We clear litter from public beaches and build our own field equipment. Crews lose time walking full bags to the road, so we want a self-driving litter carrier of the 90 cc youth-quad type, which pulls a small trailer between the crew and the collection point.

1. Quantity: one vehicle a year.
2. It tows 18 kg, trailer included. The trailer couples to a ball with a 3/4 inch shank.
3. It travels at up to 1 m/s on loose sand, backs out of soft spots by itself, and clears driftwood 100 mm high.
4. On slipways of up to 30% it stops and stays parked without power.
5. A button on the vehicle and a radio command must each stop it, whatever its computers are doing.
6. With power off, a person walking beside it can steer and brake it.
7. It fits within 1.7 m long, 1.2 m wide and 1.6 m high in every steering position, and weighs at most 200 kg ready to run, for our transporter.
8. It uses the tyres we stock: 18 x 7-8 in front, 18 x 9-8 behind.
9. It carries our navigation set and senses obstacles all round. The lidar is 103 mm across and 72 mm tall, with a 1/4-20 thread; the satellite antenna is 150 mm across, with a 5/8-11 thread; the depth camera is 90 x 25 x 25 mm, with a 1/4-20 thread.
10. Its control electrics run on 24 V and last 1 hour per charge.
11. It works in salt spray, blown sand and full sun, in air of up to 35 °C.
12. Materials, bought parts and outside work should stay within €40,000.
13. The maker is a general fabrication shop with machining, sheet and tube work, welding and painting. It has regular suppliers for castings, mouldings, printed parts, springs, gears, heat treatment, electronics and vehicle spares.

# The design

**What sand and slipway ask**

At the limits the train weighs 200 + 18 = 218 kg, or 2,140 N. The tyres' radius is 228.5 mm.

- Loose sand, taking 20% rolling resistance: 428 N x 0.2285 m = 98 N m at the axle.
- Parked on 30%: 2,140 x 0.287 = 614 N, or 140 N m.
- Driving up that slipway, with 5% rolling resistance: about 165 N m.

**Design decisions**

1. **Forward drive: a small engine geared very low.** A bought 89 cc engine with belt variator and centrifugal clutch drives the axle by chain. The ratio is 2.55 (belt, lowest) x 12 (gearbox) x 4 (chain) = 122. At 1 m/s the wheels turn at 42 rpm and the crankshaft at about 5,100. At 80% efficiency, 100 N m at the axle takes 1 N m from the engine. The axle sprocket has 48 teeth, which leaves 126 mm under its chain; 60 teeth would leave only 102 mm.

2. **Reverse: a separate electric drive.** A reverse gear would need a shift actuator, and the centrifugal clutch first grips at 0.47 m/s, too fast for creeping out of a hole. A 24 V gearmotor starts from zero. Its 24 N m x 2.5 x 32/14 gives 137 N m at the axle before losses, against 98 needed, at 0.35 m/s. A tooth clutch, open without power, frees it when going forward.
   - Motor and clutch lie across the left footrest, so their output ends in front of the rear tyre, where no chain can pass. A spur pair of 20 and 50 teeth brings the drive back to a countershaft, whose chain runs inboard of the tyre.
   - The countershaft lies on the swingarm's pivot axis, so suspension travel doesn't change that chain's tension.
   - The teeth push with 24 / 0.020 = 1,200 N. A 19 mm aluminium tie from motor plate to outer bearing block carries this past the base plate.

3. **Rear end: one solid axle on a swingarm.** Independent wheels would need two jointed half shafts, with boots for the sand to attack. A solid axle needs one sprocket for each drive and one disc for both wheels; it scrubs in turns, which loose sand forgives. The axle is 25 mm 42CrMo4. With 60% of the weight behind, each wheel carries 640 N. At the inner end of the first keyseat that gives 640 x 0.2625 = 168 N m over 1,250 mm³, or 134 MPa. A 2.5-fold shock makes it 335 MPa. Chain pull and torque add to this wheel load, so the bar is quenched and tempered. That doesn't yet show that it lasts: the load reverses with every turn, and fatigue at the keyseat's notched end, with both chains' pull, has to be worked out; if it fails, the axle must be thicker.

4. **Parking: springs clamp the disc.** The cable brakes need power or a hand to hold them. A second caliper on the same disc is applied by springs and released by a 24 V coil or a hand lever. With 2.4 kN its springs would hold 145 N m against the 140 needed, too little once pads are wet or worn. They clamp with 3.5 kN, which gives 145 x 3.5 / 2.4 = 211 N m, or 1.5 times the need. The coil takes 45 W to match, and the hand lever is 100 mm long, where 68 would do for 2.4 kN.

5. **Front end: one A-arm a side.** Double wishbones would keep the wheels more upright but double the arms and pivots. The damper acts 128 mm from the arm's pivot and the wheel stands at 270 mm, so ±20 mm of stroke gives about ±42 mm at the wheel. Each arm, kingpin and swingarm pivot has bronze bushes on a steel sleeve, a grease nipple and two O-rings against sand.

6. **Steering: a motor beside the handlebar's linkage.** A motor on the column's own axis would stand over the handlebar, or hang under the column's foot, which is only about 200 mm above the sand. It stands behind instead, and turns a beam joined to the bar by two equal rods. The rods are 601 mm apart, so 24 N m loads each with 40 N straight ahead and about 51 N at full lock.
   - One front wheel dragging in soft sand pulls with about 86 N at 78 mm from its kingpin, or 7 N m; the drive is rated at 20 and its gearhead at 30.
   - A friction limiter slips at 24 N m. It protects the gearhead from knocks and lets a person walking beside it overpower it with about 100 N at one grip, plus the tyres' own resistance.
   - An angle sensor reads the beam beyond the limiter, so the wheels' angle stays known after a slip.

7. **Throttle and brakes: motors that pull ordinary cables.** Three gearmotors ride on the column with drums of 15 mm radius; 4 N m pulls 267 N. The brake drums take in 16 mm of cable. The hand levers pull as much through cables of their own, which meet the motors' at the front brakes' splitter and at the rear caliper's lever, so either works without the other.

8. **Stopping without the computers.** A geared throttle motor can't be trusted to run back under a carburettor spring, so the stop cuts the spark. Two relays in series feed ignition, contactor, reverse clutch, throttle and holding brake. Each contact of the stop button holds one relay; the radio and a watchdog hold the first too. Each of the 14 leads into the sealed board box has a socket that takes no other plug.

9. **Lidar above the antenna.** The antenna's top is at 1,160 mm and the lidar's floor plate at 1,187, so the lidar's level beams pass over the antenna. Two hand-set tilt axes level it. The forward camera's back is 62 mm in front of the lidar's axis and hides atan(33/62) = 28° each side of straight ahead. A scanner with a 70° field on the cage's roof covers that sector.

10. **Battery over muffler.** The starter battery shares the rear shelf with the muffler below. An aluminium shield, left bright toward the muffler, hangs under the shelf on 10 mm spacers, and the battery stands on 4.8 mm of cork, which passes 0.045 x 0.0075 / 0.0048 = 0.07 W/K.

**Making one vehicle without tooling for a series**

The cost aim rules out patterns and moulds for a single vehicle.

- Frame, arms, knuckles and swingarm: S355 tube and plate, bent, coped, laser-cut and folded, then welded. The rails are 25.4 x 2 mm tube with one bend radius, 55 mm. Frame pivot holes are finished in line, and pivot tubes reamed, after welding.
- Front hubs with brake drums: turned from cast-iron bar. Rear hubs: C45, turned and broached.
- Rims: DC01 halves, spun and welded airtight round the well.
- Spur gears: 16MnCr5, hobbed and case-hardened, bores ground.
- Upper frame: 20 mm slotted 6063 section and laser-cut aluminium plate, screwed together. It is light and easy to rearrange.
- Sprocket and gear covers, board carrier and camera arm: printed PA12.
- Bought: engine, tyres, dampers, front brake plates with shoes, calipers, motors, chains, tank, sensors, computers and batteries.

**Assembly and service**

1. Weld and coat the frame; fit column, front arms, knuckles and hubs.
2. Mount engine, exhaust, tank and fuel hose.
3. Build the swingarm with axle and brakes, hang it, and close the main chain.
4. Bolt on the reverse drive, close its chain, then fit the guards.
5. Fit main batteries, cable actuators and handlebar.
6. Build the upper frame aside and bolt it on; add steering beam, mast, steering rods and rear tower.
7. Fit the wheels, route the leads, and test the stop circuit before the first start.

To tension the main chain, the axle carrier slides up to 10 mm back and takes both rear brakes with it; the reverse drive slides as far on the footrest. The swingarm's sleeve is thin, so its M12 bolt gets 50 N m only.

**Check against the brief**

- One a year: met; no made piece needs a mould or casting pattern, though the rims need a spinning mandrel.
- Tow 18 kg on a 3/4 inch shank: the 19.5 mm hole fits; traction on loose sand to be tested.
- 1 m/s: the gearing gives it; wheel slip on loose sand is to be tested. Below about 0.6 m/s the clutch slips, so slow forward work must be brief.
- Backing out: 137 N m against 98, to be tested. Backing up a 30% slipway takes about 165 N m, which the motor's peak of 171 may not give after losses, so it must be avoided.
- 100 mm driftwood: to be tested; there are 126 mm under the axle's chain and about 113 mm under the front frame at full bump, before the tyres squash or sink.
- Stopping and parking on 30%: missed. The holding brake has 71 N m to spare at the mass limit, or 311 N at the tyres, which would stop 218 kg from 1 m/s in 0.35 m, but nose down the rear tyres slide first. With the centre of mass taken as 0.4 m up, they carry 0.958 x 1,280 - 614 x 0.4 / 0.965 = 972 N, so merely staying put takes a grip of 614 / 972 = 0.63, too much for a wet slipway. Springs with a hand release must therefore apply the front brakes too whenever the stop circuit opens or power fails; on all four tyres, staying put takes 614 / 2,050 = 0.30, and stopping somewhat more. Still to be worked out are these springs' force, what holds them off while driving, and how they pull the brakes, as both inlets of the splitter are taken. Tyre grip and stopping downhill are then to be tested.
- Independent stop: provided by wiring; to be tested.
- Hand steering and braking: provided, once the holding brake is released by hand, and the front brakes' springs too when they are added; about 100 N at one grip is heavy, so whether a clutch that opens without power must free the beam from its motor has to be settled before release, and the effort in deep sand is to be tested.
- Size: met, against 1.7 m long, 1.2 m wide and 1.6 m high. Length is about 1.48 m and width about 1.03 m at full lock; height is 1.36 m, or about 1.41 m with the suspension extended and the mast tilted.
- Mass: estimated at 160 to 175 kg; to be weighed.
- Stocked tyres: met, with 18 x 7-8 in front and 18 x 9-8 behind.
- Navigation set: met; 1/4-20 screws hold the lidar and the depth camera, and the antenna's post ends in a 5/8-11 thread.
- All-round sensing: to be tested where scanner and lidar meet; the cage's posts also cast narrow shadows.
- 24 V for 1 hour: to be tested. At the one-hour rate the 20 Ah batteries give about 12 A. Converter and coils take up to 8.9 before the converter's losses, which leaves about 3.1 on average for steering, brakes and reversing, less what the front brakes' release adds.
- Salt, sand and heat: missed. The rolling bearings and the board box are sealed, but the rod ends and the chains' lower runs are open and need cleaning; the rod ends must also get rubber seals, which aren't in the model yet. Fuse block, contactor, converter, computers, router, lidar interface and the two large motor drivers stand outside that box, unprotected against salt. Each must be bought dust-tight and spray-proof or move into a sealed box; which of the two, and how hot it then gets in full sun at 35 °C, has to be worked out. Gearmotors, cameras, scanner, range and wheel sensors, satellite and radio receivers and stop button aren't specified as sealed either, and must be ordered so. Battery temperature above the muffler is to be tested.
- €40,000: not costed; materials, bought parts and outside work have to be priced and added up first. Plate and tube work, slotted section and stock quad parts serve it.

One weakness remains in the steering: a log against one front wheel can make the limiter slip, and the steering has no holding brake. So that it can't veer into someone beside it, the controller lets its watchdog open the stop circuit as soon as the beam's angle strays more than 5° from the one commanded, whether the limiter slips or the motor is pushed back; how far it swerves first is to be tested.

I have still to work the front brakes' springs, the rod ends' seals and the sealed electrics into the model that follows. All three hold up its release, and so do the axle's fatigue sum and the decision on a steering clutch.

design.py (build123d, millimetres) builds the pieces and their assembly, and ends with product, the parts list, where each made piece names the folder of its shop programs. Part 1 of 6:

FILE: design.py
"""Autonomous beach-litter carrier on a 90 cc youth quad: x to its left, y rearward, z up from the sand under the front axle."""

import math
from contextlib import contextmanager
from functools import cache

from build123d import *


LEFT, REAR, UP = Vector(1, 0, 0), Vector(0, 1, 0), Vector(0, 0, 1)
SIDES = {"left": 1, "right": -1}

# Stock
T2, T3, T5, T6, T10, T19 = 1.9, 3.04, 4.76, 6.35, 9.53, 19.05  # sheet and plate gauges
TUBE, UPRIGHT, BRACE, WALL, BEND_R = 25.4, 25.4, 22, 2, 55  # frame tubes
BEARER, PROFILE = 20, 20  # square steel tube; slotted aluminium section
HUB_TUBE, SHAFT_TUBE, AXLE_TUBE = (20, 16), (25, 21), (32, 26)  # spacer tubes: outside, bore
PLYWOOD = 9
EDGE_BREAK = 0.3
PITCH = {3: 0.5, 4: 0.7, 5: 0.8, 6: 1, 6.35: 1.27, 8: 1.25, 10: 1.5, 12: 1.75, 15.875: 2.309, 16: 2, 25.4: 0.794, 35: 1.5, 42: 3}
CLEAR = {3: 3.4, 4: 4.5, 5: 5.5, 6: 6.6, 8: 9, 10: 11, 12: 13}
PIN_HOLE = {8: 8.2, 10: 10.2, 12: 12.2}  # for a bolt that serves as a pin
BEARINGS = {6004: (20, 42, 12), 6202: (15, 35, 11), 6205: (25, 52, 15)}  # all with a rubber seal on each side (2RS)
SEAT_FIT, SHAFT_FIT = 0.02, 0.01  # taken off a bearing's housing bore and off its shaft

# Wheels: tyres 18 x 7-8 and 18 x 9-8, four M10 studs on 110
WHEELBASE, TYRE_R, KNOB = 965, 228.5, 9
SIDEWALL_RIB = (178, 2)  # a moulded ring on each sidewall: its radius and its height
FRONT_X, FRONT_RIM, FRONT_TYRE = 350, 69, 86  # wheel's middle; half widths between the flanges and over the sidewalls
REAR_X, REAR_RIM, REAR_TYRE = 345, 89, 110
BEAD_R, STUD_CIRCLE, HUB_PILOT, HUB_FLANGE, HUB_PLATE, VALVE_HOLE = 101, 110, 46, 136, 10, 11.5
STUD_HOLE, STUD_PITCH, STUD_LENGTH = 10.5, 1.25, 32  # reamed for the knurl; fine thread; from under the head

# Frame
NOSE_X, BAY_X, CRADLE_Z, HEAD_Z, SEAT_Z = 45, 95, 190, 520, 555
SHOCK_Y, TOWER_TOP, UPRIGHT_Y, TAIL_Y = 24, 540, 668, 1100
RAKE, KICK_Y, NOSE_Y = 15, 90, -142  # the lower rails pass under the tie rods, and rise to the nose square to the steering column


def nose_height(y):
    return CRADLE_Z + (KICK_Y - y) * math.tan(math.radians(RAKE))


LOWER_RAIL = [(BAY_X, 700, CRADLE_Z), (BAY_X, 290, CRADLE_Z), (NOSE_X, 175, CRADLE_Z), (NOSE_X, KICK_Y, CRADLE_Z), (NOSE_X, NOSE_Y, nose_height(NOSE_Y)),
              (NOSE_X, SHOCK_Y, 450), (NOSE_X, SHOCK_Y, TOWER_TOP)]
UPPER_HALF = [(NOSE_X, SHOCK_Y + TUBE / 2 + T5, HEAD_Z), (NOSE_X, 150, HEAD_Z), (BAY_X, 285, SEAT_Z), (BAY_X, TAIL_Y, SEAT_Z)]
UPPER_RAIL = UPPER_HALF + [(-x, y, z) for x, y, z in reversed(UPPER_HALF)]
RAIL_TOP, LUG_X = SEAT_Z + TUBE / 2, BAY_X - TUBE / 2 - T5
STAY_Z, STAY_Y = 370, 890
STAY = Vector(0, STAY_Y - UPRIGHT_Y, SEAT_Z - STAY_Z)
CROSS_Y, FOOTREST_X = (420, 580), 345
TREAD_X, TREAD_HOLES, TREAD_Z = (170, 310), (385, 615), CRADLE_Z + BRACE / 2 + T5
TANK_STRAPS, MUFFLER_STRAP, STRAP_HOLE = (320, 398), 1048, 116
TAIL_RANGERS = [(-55, 27, 28), (0, 36, 0), (55, 27, -28)]  # across, behind the tail tube, and turned from straight back
BEARER_Y, BEARER_HOLE, CRUSH_TUBE = (575, 940), 45, (10, 1.5)

# Pivots: flanged bronze bushes on a clamped steel sleeve, greased by a nipple and sealed by an O-ring in each flange
PIVOT_OD, BUSH_OD, BUSH_ID, BUSH_FLANGE, BUSH_LENGTH, END_PLAY = 30, 22, 16, 3, 20, 0.2
KINGPIN_PLAY = 0.35  # at each end, like END_PLAY; it takes up the scatter of the knuckle's folded ears
SLEEVE_D = BUSH_ID - 0.12  # pressing closes the bush by 0.05
PIVOT_RING, RING_SEAT = (15.5, 2), (19.2, 2.4)  # the O-ring's bore and cord; its seat's diameter and depth

# Front suspension
ARM_X, ARM_Z, ARM_Y = 80, TYRE_R, (-50, 72)
FRONT_BULKHEAD, REAR_BULKHEAD = (68, 24, 2), (90, 38, 5)  # half the lower edge, its depth under the rails' axes, the radius at each ear's root
KINGPIN_X, KINGPIN_Z, CASTER = 272, (194, 256), 5
CASTERED = Pos(0, 0, TYRE_R) * Rot(-CASTER, 0, 0) * Pos(0, 0, -TYRE_R)  # kingpin and knuckle lean back about the wheel's axis
KINGPIN_UP = CASTERED.z_axis.direction
MAIN_LEG = Vector(KINGPIN_X - ARM_X, -55, 0)  # from the pivot tube to the kingpin barrel
FRONT_LEG_D, FRONT_LEG_Y, FRONT_LEG_JOINS = 19, -30, 0.7  # the front leg's size, where it starts, and how far along the main leg it ends
WEB_X, WEB_WIDTH, KNUCKLE_ARM, BRAKE_SCREW = 26, 60, (-14, 100), 21  # from the kingpin
SPINDLE_X = KINGPIN_X + WEB_X + T6
HUB_X, HUB_NOSE, DRUM_BORE, DRUM_DEPTH = FRONT_X - T2 - HUB_PLATE, 62, 85, 26
SEAL, HUB_BEARINGS, HUB_COLLAR = 7, 49, 4  # a shaft seal's width; over both bearings; under the nut
CAM_BOSS = 30  # sets the brake's lever and casing stop inboard of the rim
CAM_Y, CAM_STOP, BRAKE_ARM, BRAKE_TURN, PAIR = 37, (70, 44, -CAM_BOSS - 5.5), 42, 22, 7
CLEVIS_EYE, EYE_WIDTH = 22, 25
LOWER_EYE, UPPER_EYE = Vector(205, SHOCK_Y, ARM_Z + BRACE / 2 + CLEVIS_EYE), Vector(100, SHOCK_Y, 525.5)
SHOCK, STROKE = (UPPER_EYE - LOWER_EYE).length, 20  # between the eyes at rest; travel each way
SPRING_TOP, SPRING = 52, 145  # from the upper eye; fitted length
FRONT_SPRING, REAR_SPRING = (7, 52, 10, 168), (7.5, 54, 8, 168)  # wire, outside, active coils, free length

# Steering
LOCK, COLUMN_D, COLUMN_WALL = 38, 22, 3
WHEEL_LOCK = (26, 34)  # the outer and the inner wheel at full lock, anywhere in their travel
ARM_GIVE = (0.024, 0.017)  # on level ground the inner and the outer arm turn so far for each degree of steering
COLUMN = Pos(0, 45, 215) * Rot(-RAKE, 0, 0)  # heights below are along this axis
FOOT_S, FOOT_BEARING, FOOT_SCREW = (COLUMN.inverse() * Pos(0, KICK_Y, CRADLE_Z)).position.Z + TUBE / 2, 17, 26.5
COLLAR_S, PITMAN_S, PITMAN = FOOT_S + T6 + FOOT_BEARING, 40, (18, 75)  # each tie rod then crosses its arm's pivot axis, so a bump doesn't steer
BUSH_S, BUSH_DEPTH, BUSH_SCREW = 385, 40, 22
TOP_S, CLAMP_X, CLAMP_SCREW, CLAMP_HEIGHT, CLAMP_WIDTH = 598, 35, 17.5, 18, 20
BAR_D, BAR_S, PULLBACK = 22.2, TOP_S + T5 + CLAMP_HEIGHT, 10
BAR_FLAT, BAR_KNEE, BAR_END = 65, Vector(135, 5, 95), 183
PERCH_AT, GRIP_AT, GRIP, GRIP_BORE, POST_AT, LEVER_DROP = 36, 50, 105, 21.6, 168, 35  # along the bar's end; degrees
CROSSBAR_D, CROSSBAR_WALL, CROSSBAR_AT = 12, 1.5, 0.7
POST_BLOCK, POST, BALL_WIDTH = 26, 38, 18
BALL_S = BAR_S + BAR_KNEE.Z + POST_BLOCK + POST + BALL_WIDTH / 2
BALL_XY = (BAR_KNEE.X + POST_AT * math.cos(math.radians(PULLBACK)), BAR_KNEE.Y + POST_AT * math.sin(math.radians(PULLBACK)))
STEER_ROD, ROD_END = Vector(0, 330, -50), 30  # handlebar ball to beam ball; ball's centre to the rod's end
BEAM = Pos(STEER_ROD) * COLUMN
STEER_FACE, BEAM_S = 748, BALL_S + BALL_WIDTH / 2
NOSE_PLATE, NOSE_DEPTH, NOSE_POSTS = (100, 322, 468), 42, [(x, s) for x in (-42, 42) for s in (358, 458)]  # width, from, to
NOSE_SENSORS = [(-228, 440), (106, 436)]

# Cable actuators on the column's top plate
WINCH_FACE, WINCH_R, CABLE_HEIGHT, BOWDEN = 26, 15, 17, 5
THROTTLE_TURN, WINCH_TURN = 90, math.floor(BRAKE_TURN * BRAKE_ARM / WINCH_R)  # the throttle's drum, and each brake's
WINCH_HEIGHT, DRUM_CABLE = CABLE_HEIGHT + WINCH_R, T5 + CABLE_HEIGHT  # the lying motor's axis over the plate; a drum's groove from its motor's face
WINCH_Y, THROTTLE_X, REAR_WINCH_X, FRONT_WINCH_X = -58, -55, 200, -240
CABLE_STOPS = {"throttle": (THROTTLE_X - 45, WINCH_Y - WINCH_R), "rear brake": (REAR_WINCH_X - 45, WINCH_Y - WINCH_R), "front brake": (FRONT_WINCH_X + DRUM_CABLE, WINCH_Y - 44)}
WINCH_FOOT = [(FRONT_WINCH_X - 22, WINCH_Y + y) for y in (-26, 26)]
SPLITTER_AT, SPLITTER, SPLITTER_PORT, SPLITTER_SCREW = (75, WINCH_Y), (80, 34, 16), 9, 28  # under the plate
BALANCE_BAR, BRAKE_PULL = (8, 28, 8), 16  # the splitter's slide, and its travel
STRIKER_R, IDLE_BLOCK, IDLE_FEET = 16, (20, 12, 32), (-10, -19)  # where the throttle drum meets its stop; the block's distance, thickness and length
IDLE_REACH = 30  # the idle switch, from its flange to its tip

# Chains: 428; the centre distances follow from the counts of links
LINK, ROLLER, MAIN_CHAIN, REVERSE_CHAIN = 12.7, 8.5, (12, 48, 98), (14, 32, 76)  # teeth in front, teeth on the axle, links
MAIN_CHAIN_X, REVERSE_CHAIN_X, SPROCKET_HUB = 122, 168, 18
MAIN_SLACK, REVERSE_SLACK = 1.2, 0.25  # off the taut centres; a full bump takes 0.75 of the main chain's


def chain_centres(drive):
    small, large, links = drive
    free = links - (small + large) / 2
    return LINK / 4 * (free + math.sqrt(free**2 - 2 * ((large - small) / math.pi) ** 2))


MAIN_CENTRES = chain_centres(MAIN_CHAIN) - MAIN_SLACK

# Guards
GUARD_HEIGHT, GUARD_WIDTH, GUARD_ENDS, GUARD_NOTCH = 117, 124, (-316, 85), (-262, 49)  # the chain guard, from the axle; its notch clears the frame's upright
COVER_WALL, COVER_LUG = 2.5, 4  # printed covers
ENGINE_COVER_R, ENGINE_COVER_X, ENGINE_COVER_LUGS = 40, (106, 140), [(53, 180), (53, 245)]  # inside; from and to; radius and angle of its screws
ENGINE_COVER_RIM = 56  # its lower rim runs straight for so long, and ends square
DRIVE_COVER_R, DRIVE_COVER_X, DRIVE_COVER_BACK = 37, (154, 183.5), 20
GEAR_GAP, GEAR_GUARD_WALL, GEAR_GUARD_X = 3, 2, (402.5, 428.5)

# Swingarm and rear axle
SWING, PIVOT_Z = chain_centres(REVERSE_CHAIN) - REVERSE_SLACK, 280
DROOP = math.degrees(math.asin((PIVOT_Z - TYRE_R) / SWING))
PIVOT_Y = WHEELBASE - SWING * math.cos(math.radians(DROOP))
SWINGARM = Pos(0, PIVOT_Y, PIVOT_Z) * Rot(-DROOP, 0, 0)
SWING_X, SWING_BOX, SWING_BEAM, SWING_BRIDGE, HITCH_AT = 57, (20, 28), 278, 258, 75
CARRIER_D, CARRIER_SCREW, CARRIER_FLANGE = 96, 37, 14
ADJUST = (-3, 10)  # how far the axle with its brakes, and the reverse drive, slide forward and back
HOLDING_ANGLE, HOLDING_HOLES = 62, [(-20, 100), (20, 100)]  # the holding brake stands this far behind the caliper
CALIPER_HOLES, PICKUP_HOLE, DISC_D = [(-25, 72), (25, 72)], (-52, -30), 170
AXLE_D, AXLE_HALF, AXLE_SEAT = 25, 324, 297
FLANGE_LENGTH, FLANGE_PILOT, FLANGE_CIRCLE = 46, 40, 60
FLANGE_X = MAIN_CHAIN_X + 6 - FLANGE_LENGTH
REAR_HUB_X, REAR_HUB_SEAT = 249, 49
AXLE_KEY, SHAFT_KEY, SMALL_KEY, DRUM_KEY = (8, 7, 45, 4), (6, 6, 32, 3.5), (5, 5, 25, 3), (2, 2, 14, 1.2)  # DIN 6885: width, height, length, depth in the shaft
AXLE_KEYS = [-REAR_HUB_X - 23, -FLANGE_X - 23, FLANGE_X + 23, FLANGE_X + FLANGE_LENGTH + 23, REAR_HUB_X + 23]
REAR_LOWER_EYE = (SWINGARM * Pos(0, SWING_BRIDGE, SWING_BOX[1] / 2 + CLEVIS_EYE)).position
REAR_EYE_Z = SEAT_Z - TUBE / 2 - BEARER - CLEVIS_EYE
REAR_UPPER_EYE = Vector(0, REAR_LOWER_EYE.Y - math.sqrt(SHOCK**2 - (REAR_EYE_Z - REAR_LOWER_EYE.Z) ** 2), REAR_EYE_Z)

# Engine: places in the side view, from the crankshaft
CRANK_Y, CRANK_Z, OUTPUT_Z = 345, 335, 280
OUTPUT = Vector(WHEELBASE - math.sqrt(MAIN_CENTRES**2 - (OUTPUT_Z - TYRE_R) ** 2) - CRANK_Y, OUTPUT_Z - CRANK_Z)
CLUTCH, LAYSHAFT, ENGINE_MOUNTS = Vector(170, 60), Vector(163, 0), [(-15, -107), (135, -107)]
FIRST_GEAR, SECOND_GEAR = 5, 2.4
BELT_X, BELT_R, CASE_R, CASE_X = 100, (22, 56), (58, 74), 100
COVER_SCREWS = [(-63, -14), (-7, 68), (72, 104), (160, 140), (249, 78), (12, -64), (100, -41)]
PORT, PORT_X, PORT_SCREW, INTAKE, CARB_SCREW = (-125, 15), 50, 21, (-120, 66), 23
EXHAUST_X, EXHAUST_Z, EXHAUST_WALL, MUFFLER_Y, MUFFLER_MOUNT = 155, 520, 1.5, 860, 20
SHIELD_Y, SHIELD_D = (285, 845), 40
HOOD_X, HOOD_Y, HOOD_NOTCH, HOOD_SKIRT = (113, 195, 215), (850, 1000, 1080), (163, 1030), 32  # the muffler shield: its edges, its notch for the hanger, its depth
HOOD_STUDS, HOOD_STUD, HOOD_SPACER = [(154, 875), (154, 960), (129, 1018)], (4, 25), (4.3, 8, 10)  # thread and length; bore, outside and length
REGULATOR_AT, REGULATOR = (72, 530), (32, 42, 26)  # its screw in the front shock tower; its case
AIRBOX_SCREWS = [(694, 402), (694, 452)]

# Reverse drive on the left footrest
MODULE, PINION_TEETH, GEAR_TEETH, GEAR_WIDTH, GEAR_X = 2, 20, 50, 16, 409
SHAFT_D, MOTOR_SHAFT, MOTOR_PILOT, PINION_HUB, GEAR_HUB = 20, 15, 40, (28, 28), (36, 34)  # hubs: diameter, and length with the teeth
MESH_ANGLE, MESH = 127, MODULE * (PINION_TEETH + GEAR_TEETH) / 2
MOTOR_Y, MOTOR_Z = PIVOT_Y + MESH * math.cos(math.radians(MESH_ANGLE)), PIVOT_Z + MESH * math.sin(math.radians(MESH_ANGLE))
MOTOR_X, MOTOR_LENGTH, MOTOR_CIRCLE, CLUTCH_CIRCLE, CLUTCH_LENGTH = 340.5, 160, 62, 94, 42
BASE_TOP, BLOCK, BLOCK_BORE, BLOCK_SCREW, SHORT_SPACER = TREAD_Z + T10, (52, 16, 26), 36, 17, 8  # block: width, thickness, over the shaft
BLOCK_CHAMFER, END_WASHER = 5, 4  # the chamfer clears the motor
GEAR_FACE = GEAR_X + GEAR_WIDTH  # the gear's hub runs inboard from its teeth, the pinion's outboard
BLOCK_X = (REVERSE_CHAIN_X + GEAR_HUB[1] + SHORT_SPACER, GEAR_FACE + SHORT_SPACER + BEARINGS[6004][2])  # outer faces
SHAFT_KEYS = [REVERSE_CHAIN_X + GEAR_HUB[1] / 2 + 1, GEAR_FACE - GEAR_HUB[1] / 2]
MOTOR_PLATE, BRACKET_SCREWS = (42, 24), [MOTOR_Y - 31, MOTOR_Y + 13]  # half the plate's width, and its foot's rear edge
GUSSET, GUSSET_Y, GUSSET_FEET, GUSSET_SCREWS = (56, 70), MOTOR_Y - 9, (26, 46), (18, 56)  # length and height; screws from its corner
TIE_Z, TIE_BAR, TIE_FOOT, TIE_SCREWS = BASE_TOP + 37, (-MOTOR_PLATE[0], -16), (28, 17), (-33, 8)  # along y from the motor's axis; its foot's depth and rear edge
CAGE_POSTS, CAGE_POST = [(x, y) for x in (195, 342) for y in (383, 478)], 80
CAGE_MIDDLE = (268, 430)

# Batteries
BATTERY, BATTERY_X, BATTERY_Y = (181, 77, 167), -240, 500
STARTER_BATTERY, STARTER_AT = (113, 70, 105), (102, 915)
STARTER_NEST, STARTER_MAT = T10, T5  # thicknesses: the nest, and the cork in it
STARTER_RELAY = (70, 816)
LID_LIP, NEST_PLAY = 1, 0.4  # a lid stands proud of its case; the play round the case in its nest
PAD, PAD_GAP = 5, 3.5  # the foam under each hold-down bar: free, and squeezed

# Upper frame
SHELF_Z, POST_X, POST_Y, RAIL_Z = RAIL_TOP + BEARER, 140, (480, 545, 815), 860
SHELF_TOP = SHELF_Z + T5
WINDOW, WINDOW_Y, TRIM = (190, 170, 15), 700, (6, 1.5)  # the shelf's cable window; its edge trim's reach and wall
SIDE_RAIL, CROSS_RAIL_Y = (470, 825), (510, 660)
MAST_X, MAST_RAIL, MAST_BOLTS, MAST_FOOT_Y = 60, (328, 675), (345, 465), 530
MAST_Z, DECK_Z, DECK_SCREWS = RAIL_Z + 2 * PROFILE, 1036, (290, 400, 550)
PANEL_BOLTS, CONTROLLER_Y, STOP_SCREWS = (650, 815), 405, (568, 588)
TOWER_POSTS, TOWER_POST = [(x, y) for x in (-150, 150) for y in (842, 990)], 167
TRAY_Z = SHELF_TOP + TOWER_POST
ROOF_Z = TRAY_Z + PLYWOOD + TOWER_POST
BOX, BOX_Y, BOX_WALL, BOX_BOLTS = (270, 134, 145), 917, 3, [(0, y) for y in (-78, 78)]
BOX_LUG, BOX_BOSS, BOX_BOSSES = 5, 8, [(x, y) for x in (-108, 108) for y in (-44, 44)]
DRIVER_BOARD, STOP_BOARD, BOARD_EDGE = (46, 50), (186, 56), 4
DRIVER_BOARDS, STOP_BOARD_AT = [(x, -30) for x in (-70, 0, 70)], (0, 30)
DRIVER_PLUGS = {"supply": (0, 19), "motor": (0, -7), "control": (0, -19)}
STOP_PLUGS = {"supply": (-76, 19), "radio": (-47, 20), "button": (-28, 20), "control": (-6, 20), "ignition": (18, 20), "contactor": (38, 20), "holding brake": (56, 19),
              "clutch": (74, 20), "throttle": (-70, -19), "idle": (-32, -20), "rear brake": (0, -19), "starter": (48, -20), "front brake": (70, -19)}
SOCKET_PITCH, SOCKET_D, SOCKET_ROWS = 32, 16, (68, 108)  # a sealed socket for each lead, in the box's front wall
# Each is an M12 socket to IEC 61076-2 with its own coding, count of poles or gender, so no plug of the box fits another's
SOCKETS = [{"idle": "A-coded, 5 poles, female, 4 A", "throttle": "A-coded, 8 poles, female, 2 A", "drivers": "A-coded, 17 poles, male, 1.5 A",
            "clutch": "T-coded, 4 poles, female, 12 A", "rear brake": "A-coded, 12 poles, female, 1.5 A", "starter": "L-coded, 4 poles, male, 16 A",
            "front brake": "A-coded, 17 poles, female, 1.5 A"},
           {"supply": "T-coded, 4 poles, male, 12 A", "radio": "B-coded, 5 poles, female, 4 A", "button": "D-coded, 4 poles, female, 4 A",
            "control": "A-coded, 8 poles, male, 2 A", "ignition": "K-coded, 5 poles, female, 12 A", "contactor": "S-coded, 4 poles, female, 12 A",
            "holding brake": "L-coded, 4 poles, female, 16 A"}]
SHADE_POSTS, SHADE_POST = [(x, y) for x in (35, 118) for y in (838, 915)], STARTER_BATTERY[2] + PAD_GAP - T5
ANTENNA, ANTENNA_POST, CAMERA_ARM_Z = (160, 906), 178, 1078
RECEIVER, RECEIVER_POST, RADIO, RADIO_POST, ROUTER = (176, 845), 62, (198, 1005), 28, (120, 790)
OUTRIGGER_POSTS, OUTRIGGER_POST, OUTRIGGER_X, RANGERS = [(110, 1018), (148, 1018)], 24, 195, (1045, 1115, 1185)

# Mast head
CHEEK, CHEEK_SCREW, CHEEK_HORN, MAST_TILT, DISC = 35, 22, 30, 12, (42, 8)
ROLL_Y, PITCH_Y, PITCH_X = (258, 422), 365, 76
ROLL_Z = DECK_Z + T6 + CHEEK
TIER_Z = ROLL_Z + CHEEK
PITCH_Z = TIER_Z + T5 + CHEEK
CAGE_Z, LIDAR_POST = PITCH_Z + CHEEK, 82
LIDAR_POSTS = [(x, y) for x in (-97, 97) for y in (333, 404)]
LIDAR_Y, CAMERA_Y, SCANNER_Y, DEPTH_CAMERA_Y = 374, 292, 398, 302
STUB_ANTENNAS, SWIVEL_ANTENNA, SWIVEL = [(-60, 334), (-10, 322)], (-82, 324), 50

# Bought boxes with a mounting flange: length, width, height
BOXES = {
    "Computer": (110, 116, 64),
    "Lidar interface": (84, 58, 28),
    "Inertial unit": (57, 42, 24),
    "Steering driver": (104, 80, 29),
    "Converter": (120, 56, 32),
    "Fuse block": (70, 44, 28),
    "Reverse driver": (105, 76, 52),
    "Contactor": (104, 60, 28),
    "Ignition unit": (60, 44, 24),
    "Router": (52, 46, 52),
    "Main breaker": (56, 36, 30),
    "Starter relay": (48, 34, 30),
    "Key switch": (56, 36, 30),
}
PANEL_BOXES = {"Steering driver": (660, 772), "Converter": (660, 682), "Fuse block": (760, 728)}

PIECES = {}
BASE = (Align.CENTER, Align.CENTER, Align.MIN)
CUT = Mode.SUBTRACT


def piece_name(make):
    return make.__name__.removeprefix("make_").replace("_", " ").capitalize()


def made(material, finish, **more):
    """Enters a piece that the shop makes in the parts list."""

    def enter(make):
        PIECES[piece_name(make)] = {"folder": make.__name__.removeprefix("make_"), "material": material, "finish": finish, **more}
        return cache(make)

    return enter


def bought(name, finish, grams=None, **more):
    """Enters a piece that is bought in the parts list."""

    def enter(make):
        PIECES[piece_name(make)] = {"bought": name, "finish": finish, **({"grams": grams} if grams else {}), **more}
        return cache(make)

    return enter


def threads(points, way, d, depth, male=False, pitch=None):
    return [{"male": male, "d": d, "pitch": pitch or PITCH[d], "from": list(Vector(p)), "to": list(Vector(p) + way * depth)} for p in points]


FRAME_STEEL = made("structural steel S355", "black paint")
SHAFT_STEEL = made("alloy steel 42CrMo4", "zinc steel")  # bright bar, sold quenched and tempered
PLATED_STEEL = made("steel C45", "zinc steel")
ALUMINIUM = made("aluminium 6061-T6", "aluminium")
BENT_ALUMINIUM = made("aluminium 5052-H32", "aluminium")
SECTION = made("aluminium 6063-T6", "aluminium")


# ---------------------------------------------------------------- features that many pieces share


def polar(radius, angle):
    return Vector(radius * math.cos(math.radians(angle)), radius * math.sin(math.radians(angle)))


def circle_of(d, count=4, start=45, z=0):
    return [polar(d / 2, start + 360 * k / count) + UP * z for k in range(count)]


def corners(x, y):
    return [(i * x, j * y) for i in (-1, 1) for j in (-1, 1)]


def shape(*points):
    """A face through points (x, y) or (x, y, corner radius)."""
    spots, edges, ends = [Vector(p[0], p[1]) for p in points], [], []
    for k, point in enumerate(points):
        here, radius = spots[k], point[2] if len(point) > 2 else 0
        back, on = (spots[k - 1] - here).normalized(), (spots[(k + 1) % len(spots)] - here).normalized()
        half = math.radians(back.get_angle(on)) / 2
        reach = radius / math.tan(half)
        ends.append((here + back * reach, here + on * reach))
        if radius:
            edges.append(Edge.make_three_point_arc(ends[-1][0], here + (back + on).normalized() * (radius / math.sin(half) - radius), ends[-1][1]))
    edges += [Edge.make_line(a[1], b[0]) for a, b in zip(ends, ends[1:] + ends[:1]) if (a[1] - b[0]).length > 1e-6]
    face = Face(Wire(edges))
    return face if face.normal_at().Z > 0 else -face


def strip(middle, thickness, radius):
    """The section of bent sheet along a middle line, with this inside radius."""
    line = [Vector(p) for p in middle]
    runs = [(b - a).normalized() for a, b in zip(line, line[1:])]
    sides = {1: [], -1: []}
    for here, before, after in zip(line, runs[:1] + runs, runs + runs[-1:]):
        out, bend = UP.cross(before + after) / (1 + before.dot(after)), before.cross(after).Z
        for side, points in sides.items():
            spot = here + out * side * thickness / 2
            points.append((spot.X, spot.Y, 0 if abs(bend) < 1e-9 else radius + thickness * (bend * side < 0)))
    return shape(*sides[1], *reversed(sides[-1]))


def wrap(far, first, second, sag=0):
    """The line round a circle at the origin and another at far; its lower run may sag."""
    far = Vector(far)
    way = math.degrees(math.atan2(far.Y, far.X))
    lean = math.degrees(math.acos((first - second) / far.length))
    a, b, c, d = polar(first, way + lean), polar(first, way - lean), far + polar(second, way - lean), far + polar(second, way + lean)
    lower = Edge.make_three_point_arc(b, (b + c) / 2 + polar(sag, way - lean), c) if sag else Edge.make_line(b, c)
    return Wire([Edge.make_three_point_arc(a, polar(-first, way), b), lower, Edge.make_three_point_arc(c, far + polar(second, way), d), Edge.make_line(d, a)])


def holes(d, points):
    with Locations(*points):
        Circle(d / 2, mode=CUT)


def adjusting_slots(d, points, way=LEFT):
    """Slots in which what is bolted at these points slides to tension a chain."""
    with Locations(*[Vector(p) + way * sum(ADJUST) / 2 for p in points]):
        SlotCenterToCenter(ADJUST[1] - ADJUST[0], d, rotation=LEFT.get_angle(way), mode=CUT)


def rod(start, end, d, mode=Mode.ADD):
    start, end = Vector(start), Vector(end)
    with Locations(Plane(start, z_dir=end - start)):
        Cylinder(d / 2, (end - start).length, align=BASE, mode=mode)


def block(xs, ys, zs, radius=0, mode=Mode.ADD):
    outline = shape(*[(x, y, radius) for x, y in ((xs[0], ys[0]), (xs[1], ys[0]), (xs[1], ys[1]), (xs[0], ys[1]))])
    extrude(Pos(0, 0, zs[0]) * outline, zs[1] - zs[0], dir=UP, mode=mode)


def hexagon(flats, low, high, mode=Mode.ADD):
    extrude(Pos(0, 0, low) * shape(*[tuple(polar(flats / math.sqrt(3), 60 * k))[:2] for k in range(6)]), high - low, dir=UP, mode=mode)


def turn(*points, mode=Mode.ADD):
    """Revolves an outline of (radius, z) about Z."""
    revolve(Plane.XZ * shape(*points), Axis.Z, mode=mode)


def drill(points, way, d, depth):
    for point in points:
        rod(point, Vector(point) + way * depth, d, CUT)


def tap(points, way, d, depth):
    """Blind threads, drilled three pitches deeper."""
    core, deep = round(d - PITCH[d], 1), depth + 3 * PITCH[d]
    section = Plane.XZ * shape((0, 0), (d / 2, 0), (d / 2, depth), (core / 2, depth), (core / 2, deep), (0, deep + 0.3 * core))
    for point in points:
        revolve(Plane(Vector(point), z_dir=way) * section, Axis(Vector(point), way), mode=CUT)


def countersink(points, way, d, depth):
    """Seats for ISO 10642 heads."""
    section = Plane.XZ * shape((0, 0), (1.12 * d, 0), (CLEAR[d] / 2, 1.12 * d - CLEAR[d] / 2), (CLEAR[d] / 2, depth), (0, depth))
    for point in points:
        revolve(Plane(Vector(point), z_dir=way) * section, Axis(Vector(point), way), mode=CUT)


def keyway(d, key, length):
    """A hub's keyway on the +X side of its bore."""
    block((0, d / 2 + key[1] - key[3] + 0.3), (-key[0] / 2, key[0] / 2), (-length, length), mode=CUT)


def keyseats(d, key, places):
    """A shaft's keyseats on its +X side."""
    with BuildSketch(Plane.YZ.offset(d / 2), mode=Mode.PRIVATE) as seats:
        with Locations(*[(0, z) for z in places]):
            SlotOverall(key[2], key[0], rotation=90)
    extrude(seats.sketch, -key[3], mode=CUT)


def bent_tube(points, d, wall, radius):
    with BuildPart() as tube:
        with BuildLine() as path:
            FilletPolyline(*points, radius=radius)
        with BuildSketch(Plane(points[0], z_dir=Vector(points[1]) - Vector(points[0]))):
            Circle(d / 2)
            Circle(d / 2 - wall, mode=CUT)
        sweep(path=path.wire())
    return tube.part


def coped_tube(d, length, first, second, wall=WALL, short=0):
    """A tube along X between the axes of two others, each given as (diameter, direction); short takes the feather edge off its ears."""
    with BuildPart() as tube:
        with BuildSketch(Plane.YZ.offset(short)):
            Circle(d / 2)
            Circle(d / 2 - wall, mode=CUT)
        extrude(amount=length - 2 * short)
        for x, (host, way) in ((0, first), (length, second)):
            with Locations(Plane((x, 0, 0), z_dir=way)):
                Cylinder(host / 2, 8 * d, mode=CUT)
    return tube.part


def box_tube(width, height, length, crush_tubes=()):
    with BuildPart() as tube:
        with BuildSketch(Plane.YZ):
            RectangleRounded(width, height, 2 * WALL)
            RectangleRounded(width - 2 * WALL, height - 2 * WALL, WALL, mode=CUT)
        extrude(amount=length / 2, both=True)
        drill([(x, 0, height / 2) for x in crush_tubes], -UP, CRUSH_TUBE[0] + 0.2, height)
    return tube.part


def sleeve(outside, bore, length, edge=0.5):
    """A turned tube with its outer edges broken."""
    with BuildPart() as tube:
        r = outside / 2
        turn((bore / 2, 0), (r - edge, 0), (r, edge), (r, length - edge), (r - edge, length), (bore / 2, length))
    return tube.part


def pillar_taps(length, thread):
    depth = min(3 * thread, length / 2 - 1)
    return ([(0, 0, 0)], UP, thread, depth), ([(0, 0, length)], -UP, thread, depth)


def pillar(d, length, thread):
    """Round bar, tapped at both ends."""
    with BuildPart() as bar:
        Cylinder(d / 2, length, align=BASE)
        for taps in pillar_taps(length, thread):
            tap(*taps)
    return bar.part


def studded_pillar(length, thread, finish="aluminium"):
    """Enters a pillar that takes a stud or a rod end."""
    return made("aluminium 6061-T6", finish, threads=[entry for taps in pillar_taps(length, thread) for entry in threads(*taps)])


# ---------------------------------------------------------------- frame


@FRAME_STEEL
def make_left_lower_rail():
    return bent_tube(LOWER_RAIL, TUBE, WALL, BEND_R)


@FRAME_STEEL
def make_right_lower_rail():
    with BuildPart() as rail:
        add(mirror(make_left_lower_rail(), Plane.YZ, mode=Mode.PRIVATE))
    return rail.part


@FRAME_STEEL
def make_upper_rail():
    return bent_tube(UPPER_RAIL, TUBE, WALL, BEND_R)


@FRAME_STEEL
def make_upright():
    return coped_tube(UPRIGHT, SEAT_Z - CRADLE_Z, (TUBE, UP), (TUBE, UP), short=6.5)


@FRAME_STEEL
def make_seat_stay():
    slope = math.degrees(math.atan2(STAY.Z, STAY.Y))
    return coped_tube(BRACE, STAY.length, (UPRIGHT, polar(1, 90 - slope)), (TUBE, polar(1, -slope)))


@FRAME_STEEL
def make_cross_tube():
    return coped_tube(BRACE, 2 * BAY_X, (TUBE, UP), (TUBE, UP))


@FRAME_STEEL
def make_footrest_tube():
    return coped_tube(BRACE, FOOTREST_X - BAY_X, (TUBE, UP), (TUBE, UP))


FOOTREST_HALF = (CROSS_Y[1] - CROSS_Y[0]) / 2 + 30


@FRAME_STEEL
def make_footrest_rail():
    with BuildPart() as tube:
        with BuildSketch(Plane.YZ):
            Circle(TUBE / 2)
            Circle(TUBE / 2 - WALL, mode=CUT)
        extrude(amount=FOOTREST_HALF, both=True)
    return tube.part


def tube_plug(d):
    rib = d / 2 - WALL + 0.3
    with BuildPart() as plug:
        turn((0, -12), (rib - 1.3, -12), (rib, -10), (rib, -8), (rib - 1, -7.5), (rib - 1, -6), (rib, -5), (rib, -3), (rib - 1, -2.5), (rib - 1, 0), (d / 2, 0), (d / 2, 3, 1.5), (0, 3))
    return plug.part


@bought("ribbed plug for tube 25.4 x 2", "black plastic", 4, material="TPE")
def make_tube_plug():
    return tube_plug(TUBE)


@FRAME_STEEL
def make_footrest_tread():
    span = TREAD_HOLES[1] - TREAD_HOLES[0]
    with BuildPart() as tread:
        with BuildSketch():
            RectangleRounded(26, span + 44, 5)
            adjusting_slots(CLEAR[8], [(0, -span / 2), (0, span / 2)], REAR)
        extrude(amount=T5)
    return tread.part


def bulkhead(back, foot, depth, root):
    """Cradles both rising rails at its back face, and carries both arm pivots; from their height."""
    rail = nose_height(back) - TUBE / 2 * (1 / math.cos(math.radians(RAKE)) - 1) - ARM_Z
    half = [(foot, rail - depth, 10), (ARM_X + 15, -12, 10), (ARM_X + 15, 15, 14), (ARM_X - 15, 15, 14), (ARM_X - 15, rail - 2, root)]
    with BuildPart() as plate:
        with BuildSketch():
            add(shape(*half, *[(-x, y, r) for x, y, r in reversed(half)]))
            holes(TUBE, [(-NOSE_X, rail), (NOSE_X, rail)])
            holes(PIN_HOLE[10], [(-ARM_X, 0), (ARM_X, 0)])
        extrude(amount=T5)
    return plate.part


@FRAME_STEEL
def make_bulkhead():
    return bulkhead(ARM_Y[1] + T5, *REAR_BULKHEAD)


@FRAME_STEEL
def make_front_bulkhead():
    return bulkhead(ARM_Y[0], *FRONT_BULKHEAD)


@FRAME_STEEL
def make_shock_tower():
    x, top = UPPER_EYE.X, TOWER_TOP - UPPER_EYE.Z
    half = [(NOSE_X + 14, -52, 6), (x - 22, -14, 15), (x + 15, -14, 13), (x + 15, top, 13)]
    with BuildPart() as plate:
        with BuildSketch():
            add(shape(*half, *[(-u, v, r) for u, v, r in reversed(half)]))
            holes(PIN_HOLE[10], [(-x, 0), (x, 0)])
            holes(5, [(REGULATOR_AT[0], REGULATOR_AT[1] - UPPER_EYE.Z)])
        extrude(amount=T5)
    return plate.part


@FRAME_STEEL
def make_engine_lug():
    drop = CRANK_Z + ENGINE_MOUNTS[0][1] - CRADLE_Z + 8
    with BuildPart() as lug:
        with BuildSketch():
            add(shape((-28, -drop, 3), (28, -drop, 3), (12, 15, 12), (-12, 15, 12)))
            holes(CLEAR[10], [(0, 0)])
        extrude(amount=T5)
    return lug.part


@FRAME_STEEL
def make_pivot_plate():
    """Ties the upright to the lower rail and carries the swingarm's bolt."""
    back, drop = UPRIGHT_Y - PIVOT_Y + 8, PIVOT_Z - CRADLE_Z + 8
    with BuildPart() as plate:
        with BuildSketch():
            add(shape((-30, -drop, 4), (back, -drop, 4), (back, 62, 4), (back - 20, 62, 6), (-20, 12, 20)))
            holes(PIN_HOLE[12], [(0, 0)])
        extrude(amount=T5)
    return plate.part


@FRAME_STEEL
def make_airbox_lug():
    (y, low), (_, high) = AIRBOX_SCREWS
    with BuildPart() as lug:
        with BuildSketch():
            add(shape((-6, -12, 3), (y - UPRIGHT_Y + 12, -12, 6), (y - UPRIGHT_Y + 12, high - low + 12, 6), (-6, high - low + 12, 3)))
            holes(6, [(y - UPRIGHT_Y, 0), (y - UPRIGHT_Y, high - low)])
        extrude(amount=T6)
    return lug.part


@FRAME_STEEL
def make_frame_strap():
    with BuildPart() as strap:
        with BuildSketch():
            RectangleRounded(2 * STRAP_HOLE + 20, 26, 5)
            holes(6, [(-STRAP_HOLE, 0), (STRAP_HOLE, 0)])
        extrude(amount=T6)
    return strap.part


def tail_ranger(x, y, angle):
    """A sensor's place on the tail plate; it looks along its -Y."""
    return Pos(x, y) * Rot(0, 0, 180 + angle)


@FRAME_STEEL
def make_tail_plate():
    """Lies on the tail tube, and carries the sensors that look back."""
    half = [(46, -14, 5), (74, 2, 5), (86, 27, 5), (40, 52, 8)]
    with BuildPart() as plate:
        with BuildSketch():
            add(shape(*half, *[(-x, y, r) for x, y, r in reversed(half)]))
            holes(CLEAR[3], [spot(tail_ranger(*ranger), *foot) for ranger in TAIL_RANGERS for foot in RANGER_TAPS[0]])
        extrude(amount=T6)
    return plate.part


@FRAME_STEEL
def make_bearer():
    return box_tube(BEARER, BEARER, 2 * BAY_X + 30, (-BEARER_HOLE, BEARER_HOLE))


@FRAME_STEEL
def make_crush_tube():
    """Welded through the bearer and dressed flush, so that the shelf's bolt clamps solid metal."""
    outside, wall = CRUSH_TUBE
    return sleeve(outside, outside - 2 * wall, BEARER, 0.9)


@FRAME_STEEL
def make_shock_beam():
    return box_tube(2 * BEARER, BEARER, 2 * BAY_X + 20)


@FRAME_STEEL
def make_shock_clevis():
    side, half = TUBE / 2 + T3 / 2, 15
    with BuildPart() as clevis:
        with BuildSketch(Plane.YZ):
            add(strip([(-side, CLEVIS_EYE + half), (-side, T3 / 2), (side, T3 / 2), (side, CLEVIS_EYE + half)], T3, T3))
        extrude(amount=half, both=True)
        with BuildSketch(Plane.XZ):
            add(shape((-half, -1), (half, -1), (half, CLEVIS_EYE + half, 12), (-half, CLEVIS_EYE + half, 12)))
            holes(PIN_HOLE[10], [(0, CLEVIS_EYE)])
        extrude(amount=TUBE, both=True, mode=Mode.INTERSECT)
    return clevis.part


def seen_from(origin, frame, y, s):
    """A point of a raked frame in the side view, measured from origin."""
    point = (frame * Pos(0, y, s)).position - Vector(origin)
    return Vector(point.Y, point.Z)


def raked_strip(origin, frame, start, end, thickness, foot):
    """Sheet with a level foot on origin, bent into the line from start to end of a raked frame."""
    a, b = seen_from(origin, frame, *start), seen_from(origin, frame, *end)
    knee = a + (b - a) * ((thickness / 2 - a.Y) / (b.Y - a.Y))
    return strip([(foot, thickness / 2), knee, b], thickness, 1.5 * thickness)


BUSH_PLATE_AT = Vector(0, 70, HEAD_Z + TUBE / 2)


@FRAME_STEEL
def make_column_foot_plate():
    with BuildPart() as plate:
        with BuildSketch():
            RectangleRounded(2 * NOSE_X + 32, 50, 4)
            holes(28, [(0, 0)])
            holes(6, [(-FOOT_SCREW, 0), (FOOT_SCREW, 0)])
        extrude(amount=T6)
    return plate.part


@FRAME_STEEL
def make_steering_stop():
    """Stands on the foot plate; its edge on x = 0 meets the pitman plate at full lock."""
    height = PITMAN_S - FOOT_S
    with BuildPart() as stop:
        with BuildSketch():
            add(shape((0, 0), (22, 0), (22, 8, 3), (10, height, 3), (0, height)))
        extrude(amount=T6)
    return stop.part


@FRAME_STEEL
def make_column_bush_plate():
    y = -BUSH_DEPTH - T5 / 2
    frame = Pos(-BUSH_PLATE_AT) * COLUMN
    with BuildPart() as plate:
        with BuildSketch(Plane.YZ):
            add(raked_strip(BUSH_PLATE_AT, COLUMN, (y, BUSH_S), (y, BUSH_S + 20), T5, -15))
        extrude(amount=NOSE_X + 8, both=True)
        drill([(frame * Pos(x, -BUSH_DEPTH, BUSH_S)).position for x in (-BUSH_SCREW, BUSH_SCREW)], -COLUMN.y_axis.direction, CLEAR[8], T5)
    return plate.part


# ---------------------------------------------------------------- pivots, arms and knuckles


@made("phosphor bronze", "bronze")
def make_pivot_bush():
    seat, bore, ring, floor = BUSH_OD / 2 + 0.03, BUSH_ID / 2, RING_SEAT[0] / 2, RING_SEAT[1] - BUSH_FLANGE
    with BuildPart() as bush:
        turn((ring, -BUSH_FLANGE), (14, -BUSH_FLANGE), (14, 0), (seat, 0), (seat, BUSH_LENGTH - 1), (seat - 0.5, BUSH_LENGTH), (bore, BUSH_LENGTH), (bore, floor), (ring, floor))
    return bush.part


@bought("O-ring 15.5 x 2", "black rubber", 0.3, material="rubber NBR")
def make_pivot_seal():
    bore, cord = PIVOT_RING
    with BuildPart() as seal:
        Torus((bore + cord) / 2, cord / 2)
    return seal.part


PIVOT_WALL = (PIVOT_OD - BUSH_OD) / 2


@bought("grease nipple DIN 71412 A, M6", "zinc steel", 3, threads=threads([(0, 0, 0)], -UP, 6, PIVOT_WALL, male=True))
def make_grease_nipple():
    with BuildPart() as nipple:
        turn((0, -PIVOT_WALL), (3, -PIVOT_WALL), (3, 3), (2.3, 4), (2.3, 6), (3.25, 7.5, 1.5), (2, 10), (0, 10))
        hexagon(7, 0, 3)
    return nipple.part


def pivot_length(span, play):
    return span - 2 * (BUSH_FLANGE + play)


def nipple_tap(span, play):
    """Between the two bushes."""
    return [(PIVOT_OD / 2, 0, pivot_length(span, play) / 2)], -LEFT, 6, PIVOT_WALL + 0.5


def greased_tube(span, play=END_PLAY):
    """Enters a pivot tube with its nipple's thread."""
    return made("structural steel S355", "black paint", threads=threads(*nipple_tap(span, play)))


def pivot_tube(span, play=END_PLAY):
    with BuildPart() as tube:
        Cylinder(PIVOT_OD / 2, pivot_length(span, play), align=BASE)
        drill([(0, 0, 0)], UP, BUSH_OD, span)
        drill(*nipple_tap(span, play))
    return tube.part


@greased_tube(ARM_Y[1] - ARM_Y[0])
def make_arm_pivot_tube():
    return pivot_tube(ARM_Y[1] - ARM_Y[0])


@greased_tube(KINGPIN_Z[1] - KINGPIN_Z[0], KINGPIN_PLAY)
def make_kingpin_barrel():
    return pivot_tube(KINGPIN_Z[1] - KINGPIN_Z[0], KINGPIN_PLAY)


@greased_tube(2 * LUG_X)
def make_swingarm_pivot_tube():
    return pivot_tube(2 * LUG_X)


@PLATED_STEEL
def make_arm_sleeve():
    return sleeve(SLEEVE_D, PIN_HOLE[10], ARM_Y[1] - ARM_Y[0])


@PLATED_STEEL
def make_kingpin_sleeve():
    return sleeve(SLEEVE_D, PIN_HOLE[10], KINGPIN_Z[1] - KINGPIN_Z[0])


@PLATED_STEEL
def make_swingarm_sleeve():
    """Its wall is thin: the M12 pivot bolt is tightened to 50 N m only, so that the swingarm keeps its end play."""
    return sleeve(SLEEVE_D, PIN_HOLE[12], 2 * LUG_X, 0.3)


MAIN_LEG_START = Vector(KINGPIN_X, 0, ARM_Z) - MAIN_LEG
FRONT_LEG = MAIN_LEG_START + MAIN_LEG * FRONT_LEG_JOINS - Vector(ARM_X, FRONT_LEG_Y, ARM_Z)


def bearing_of(vector):
    return math.degrees(math.atan2(vector.Y, vector.X))


@FRAME_STEEL
def make_arm_main_leg():
    own = bearing_of(MAIN_LEG)
    return coped_tube(BRACE, MAIN_LEG.length, (PIVOT_OD, polar(1, 90 - own)), (PIVOT_OD, KINGPIN_UP.rotate(Axis.Z, -own)))

@FRAME_STEEL
def make_right_main_leg():
    with BuildPart() as leg:
        add(mirror(make_arm_main_leg(), Plane.XY, mode=Mode.PRIVATE))
    return leg.part


@FRAME_STEEL
def make_arm_front_leg():
    own = bearing_of(FRONT_LEG)
    return coped_tube(FRONT_LEG_D, FRONT_LEG.length, (PIVOT_OD, polar(1, 90 - own)), (BRACE, polar(1, bearing_of(MAIN_LEG) - own)))


@FRAME_STEEL
def make_left_knuckle():
    """The web lies on z = 0 under the spindle; y runs up and z inboard, and the top ear runs back as the steering arm."""
    low, high, pin = KINGPIN_Z[0] - TYRE_R - T6 / 2, KINGPIN_Z[1] - TYRE_R + T6 / 2, WEB_X + T6
    ball, half = (-KNUCKLE_ARM[1], pin - KNUCKLE_ARM[0]), WEB_WIDTH / 2
    with BuildPart() as knuckle:
        with BuildSketch(Plane.YZ):
            add(strip([(low, 80), (low, T6 / 2), (high, T6 / 2), (high, 80)], T6, 10))
        extrude(amount=130, both=True)
        with BuildSketch(Plane.XZ, mode=Mode.PRIVATE) as ear:
            add(shape((-half, -1), (half, -1), (half, pin - 6, 8), (12, pin + 15, 10), (-12, pin + 15, 10), (-half, pin - 6, 8)))
        with BuildSketch(Plane.XZ, mode=Mode.PRIVATE) as arm:
            add(shape((-half, -1), (half, -1), (half, pin - 6, 8), (12, pin + 15, 10), (-20, pin + 15, 30), (ball[0] + 24, pin + 9, 20), (ball[0] + 5, ball[1] + 11, 9),
                      (ball[0] - 12, ball[1] + 11, 10), (ball[0] - 12, ball[1] - 11, 10), (-half, pin - 14, 4)))  # waisted, to clear the shock at full lock
        keep = extrude(Plane.XZ * ear.sketch_local, 60, mode=Mode.PRIVATE) + extrude(Plane.XZ * arm.sketch_local, -60, mode=Mode.PRIVATE)
        add(keep, mode=Mode.INTERSECT)
        drill([(0, low - T6, pin)], REAR, PIN_HOLE[10], high - low + 2 * T6)
        drill([(ball[0], high - T6, ball[1])], REAR, PIN_HOLE[8], 2 * T6)
        drill([(0, 0, 0)], UP, 14, T6)
        drill([(-BRAKE_SCREW, 0, 0), (BRAKE_SCREW, 0, 0)], UP, CLEAR[6], T6)
    return knuckle.part


@FRAME_STEEL
def make_right_knuckle():
    with BuildPart() as knuckle:
        add(mirror(make_left_knuckle(), Plane.YZ, mode=Mode.PRIVATE))
    return knuckle.part


SPINDLE_SHOULDER, SEAL_TRACK = HUB_X + SEAL - SPINDLE_X, 20
SPINDLE_THREAD = (SPINDLE_SHOULDER + HUB_BEARINGS + 2.5, SPINDLE_SHOULDER + HUB_BEARINGS + HUB_COLLAR + 18)


@FRAME_STEEL
def make_spindle():
    seat, track, (start, end) = (15 - SHAFT_FIT) / 2, SEAL_TRACK / 2, SPINDLE_THREAD
    with BuildPart() as spindle:
        turn((0, -T6), (6.45, -T6), (6.95, 0.5 - T6), (6.95, 0), (10.5, 0), (10.5, 20), (track, 22), (track, SPINDLE_SHOULDER - 1), (track - 0.4, SPINDLE_SHOULDER),
             (seat, SPINDLE_SHOULDER), (seat, start - 3.5), (seat - 0.5, start - 3), (4.9, start - 3), (4.9, start), (6, start), (6, end - 1.2), (4.8, end), (0, end))
    return spindle.part


FRONT_BRAKE = "drum brake plate 85 mm with shoes, return springs and cam lever"
BRAKE_PLATE_TAPS = ([(-BRAKE_SCREW, 0, 0), (BRAKE_SCREW, 0, 0)], UP, 6, 12)


@bought(FRONT_BRAKE, "dark grey paint", 360, threads=threads(*BRAKE_PLATE_TAPS))
def make_brake_plate():
    with BuildPart() as plate:
        turn((10.7, 6), (16.5, 6), (16.5, 0), (50, 0), (50, 6), (28, 6), (28, 16), (10.7, 16))
        turn((31, 6), (DRUM_BORE / 2 - 0.4, 6), (DRUM_BORE / 2 - 0.4, 30), (31, 30))
        for x in (-1, 1):
            block(sorted((x * 29, x * 44)), (-7, 7), (6, 31), mode=CUT)
        rod((-CAM_Y, 0, 6), (-CAM_Y, 0, 30), 9)
        rod((CAM_Y, 0, 0), (CAM_Y, 0, -CAM_BOSS), 12)
        x, y, z = CAM_STOP
        for side in (-1, 1):  # a stop for the casing, for either hand
            extrude(shape((40, side * 8), (x + 5, side * (y - 10)), (x + 5, side * y), (x - 12, side * y), (36, side * 30)), 6, dir=UP)
            block((x - 12, x + 5), sorted((side * (y - 8), side * y)), (z - 5.5, 0))
        drill([(x, -y, z)], REAR, BOWDEN + 0.2, 2 * y)
        drill([(CAM_Y, 0, -CAM_BOSS)], UP, 8, CAM_BOSS + 6)
        drill(*BRAKE_PLATE_TAPS)
    return plate.part


@bought(FRONT_BRAKE, "zinc steel", 36)
def make_brake_cam():
    with BuildPart() as cam:
        turn((0, -CAM_BOSS - 4), (5.5, -CAM_BOSS - 4), (5.5, -CAM_BOSS - 0.1), (3.97, -CAM_BOSS - 0.1), (3.97, 6.1), (4.8, 6.1), (4.8, 8), (0, 8))
        block((-4, 4), (-2.5, 2.5), (8, 29))
        with BuildSketch(Plane.XY.offset(-CAM_BOSS - 7)):
            add(Face(wrap((BRAKE_ARM, 0), 6, 4)))
        extrude(amount=3)
    return cam.part


@made("cast iron", "black paint")
def make_front_hub():
    """Hub and brake drum in one, from the seal's face."""
    seat, inner, outer = (BEARINGS[6202][1] - SEAT_FIT) / 2, SEAL + BEARINGS[6202][2], SEAL + HUB_BEARINGS - BEARINGS[6202][2]
    drum, flange, pilot = DRUM_BORE / 2, HUB_FLANGE / 2, HUB_PILOT / 2
    with BuildPart() as hub:
        turn((drum + 0.5, -DRUM_DEPTH), (drum + 5, -DRUM_DEPTH), (drum + 5, 0), (flange - 1, 0), (flange, 1), (flange, HUB_PLATE - 1), (flange - 1, HUB_PLATE), (pilot, HUB_PLATE),
             (pilot, HUB_NOSE - 1), (pilot - 1, HUB_NOSE), (seat + 0.5, HUB_NOSE), (seat, HUB_NOSE - 0.5), (seat, outer), (14.5, outer), (14.5, inner),
             (seat, inner), (seat, 0.5), (seat + 0.5, 0), (drum, 0), (drum, 0.5 - DRUM_DEPTH))
        drill(circle_of(STUD_CIRCLE), UP, STUD_HOLE, HUB_PLATE)
    return hub.part


@PLATED_STEEL
def make_hub_spacer():
    return sleeve(*HUB_TUBE, HUB_BEARINGS - 2 * BEARINGS[6202][2], 0.3)


@PLATED_STEEL
def make_hub_collar():
    """Carries the nut's load to the face of the bearing's inner ring."""
    return sleeve(21, PIN_HOLE[12], HUB_COLLAR, 0.3)


def shaft_seal(shaft, outside):
    lip, rim = shaft / 2, outside / 2
    with BuildPart() as seal:
        turn((rim, 0), (rim, SEAL), (lip + 1, SEAL), (lip, SEAL - 2), (lip, 2), (lip + 2, 2), (lip + 2, SEAL - 2), (rim - 2, SEAL - 2), (rim - 2, 0))
    return seal.part


@bought("shaft seal 20x35x7", "black rubber", 8, material="rubber NBR")
def make_hub_seal():
    return shaft_seal(SEAL_TRACK, BEARINGS[6202][1])


@bought("push-in hub dust cap for a 35 mm bore", "black rubber", 14, material="rubber NBR")
def make_hub_cap():
    rim = BEARINGS[6202][1] / 2 + 0.2
    with BuildPart() as cap:
        turn((14, -5), (rim - 0.7, -5), (rim, -4), (rim, 0), (21, 0), (21, 2.5), (17, 2.5), (15, 21, 5), (0, 21), (0, 18.5), (12.7, 18.5, 3), (14, 2))
    return cap.part


# ---------------------------------------------------------------- wheels


# The standard AT rim contour: a bead seat that tapers by 5 degrees, and a hump behind it that keeps the bead on
WELL, HUMP, SEAT_WIDTH, SEAT_TAPER = (81, 44), (BEAD_R, 25), 17, 5  # the two ends of the cone under the hump: radius, and how far in from the flange


def valve_seat(width):
    """In the middle of that cone, pointing out of the wheel."""
    low, high = Vector(0, WELL[0], width - WELL[1]), Vector(0, HUMP[0], width - HUMP[1])
    return Plane((low + high) / 2, x_dir=LEFT, z_dir=LEFT.cross(high - low))


def rim_half(width, valve=False):
    seat, flange = BEAD_R - T2 / 2, width + T2 / 2
    toe = seat - SEAT_WIDTH * math.tan(math.radians(SEAT_TAPER))
    with BuildPart() as rim:
        with BuildSketch(Plane.XZ):
            add(strip([(HUB_PILOT / 2 + 0.2, T2 / 2), (WELL[0] - 2, T2 / 2), (WELL[0], width - WELL[1]), (HUMP[0], width - HUMP[1]), (toe, width - SEAT_WIDTH), (seat, flange),
                       (112, flange), (115, flange + 6)], T2, 4))
        revolve(axis=Axis.Z)
        drill(circle_of(STUD_CIRCLE), UP, CLEAR[10], T2)
        if valve:
            with Locations(valve_seat(width)):
                Cylinder(VALVE_HOLE / 2, 5, mode=CUT)
    return rim.part


@made("steel DC01", "#16161a paint")
def make_front_rim_half():
    return rim_half(FRONT_RIM)


@made("steel DC01", "#16161a paint")
def make_rear_rim_half():
    return rim_half(REAR_RIM)


@made("steel DC01", "#16161a paint")
def make_front_outer_rim_half():
    return rim_half(FRONT_RIM, valve=True)


@made("steel DC01", "#16161a paint")
def make_rear_outer_rim_half():
    return rim_half(REAR_RIM, valve=True)


@bought("wheel stud M10x1.25 x 32, class 10.9, with head and knurled neck, to press into a 10.5 hole", "blackened steel", 24,
        threads=threads([(0, 0, HUB_PLATE)], UP, 10, STUD_LENGTH - HUB_PLATE, male=True, pitch=STUD_PITCH))
def make_wheel_stud():
    """Its head bears on the back of the hub's flange."""
    knurl = (STUD_HOLE + 0.06) / 2
    with BuildPart() as stud:
        turn((0, -4), (6, -4), (7, -3), (7, 0), (knurl, 0), (knurl, HUB_PLATE - 2), (5, HUB_PLATE - 1), (5, STUD_LENGTH - 1), (4, STUD_LENGTH), (0, STUD_LENGTH))
    return stud.part


@bought("wheel nut M10x1.25, class 10, with flange and captive conical spring washer 23", "blackened steel", 17, threads=threads([(0, 0, 2.5)], UP, 10, 11, pitch=STUD_PITCH))
def make_wheel_nut():
    """At 22 kN it bears on the rim with 70 MPa, and its washer, drawn flat as tightened, follows what settles."""
    with BuildPart() as nut:
        turn((0, 0), (11.5, 0), (11.5, 2.5), (10.5, 2.5), (10.5, 4), (7, 5.5), (0, 5.5))
        hexagon(14, 2.5, 13.5)
        drill([(0, 0, 0)], UP, 10, 13.5)
        drill([(0, 0, 0)], UP, CLEAR[10], 2.5)
    return nut.part


@bought("snap-in tyre valve TR412 with cap", "black rubber", 7, material="rubber EPDM")
def make_tyre_valve():
    waist = VALVE_HOLE / 2 + 0.7
    with BuildPart() as valve:
        turn((2, -6), (7.8, -6), (7.8, -T2 / 2 - 0.3), (waist, -T2 / 2 - 0.3), (waist, T2 / 2 + 0.3), (7, T2 / 2 + 0.8), (4, 12), (4, 15), (5, 15), (5, 25, 1.5), (0, 25), (0, 14), (2, 14))
    return valve.part


BEAD_GRIP = 2.1  # the bead is stretched onto its seat
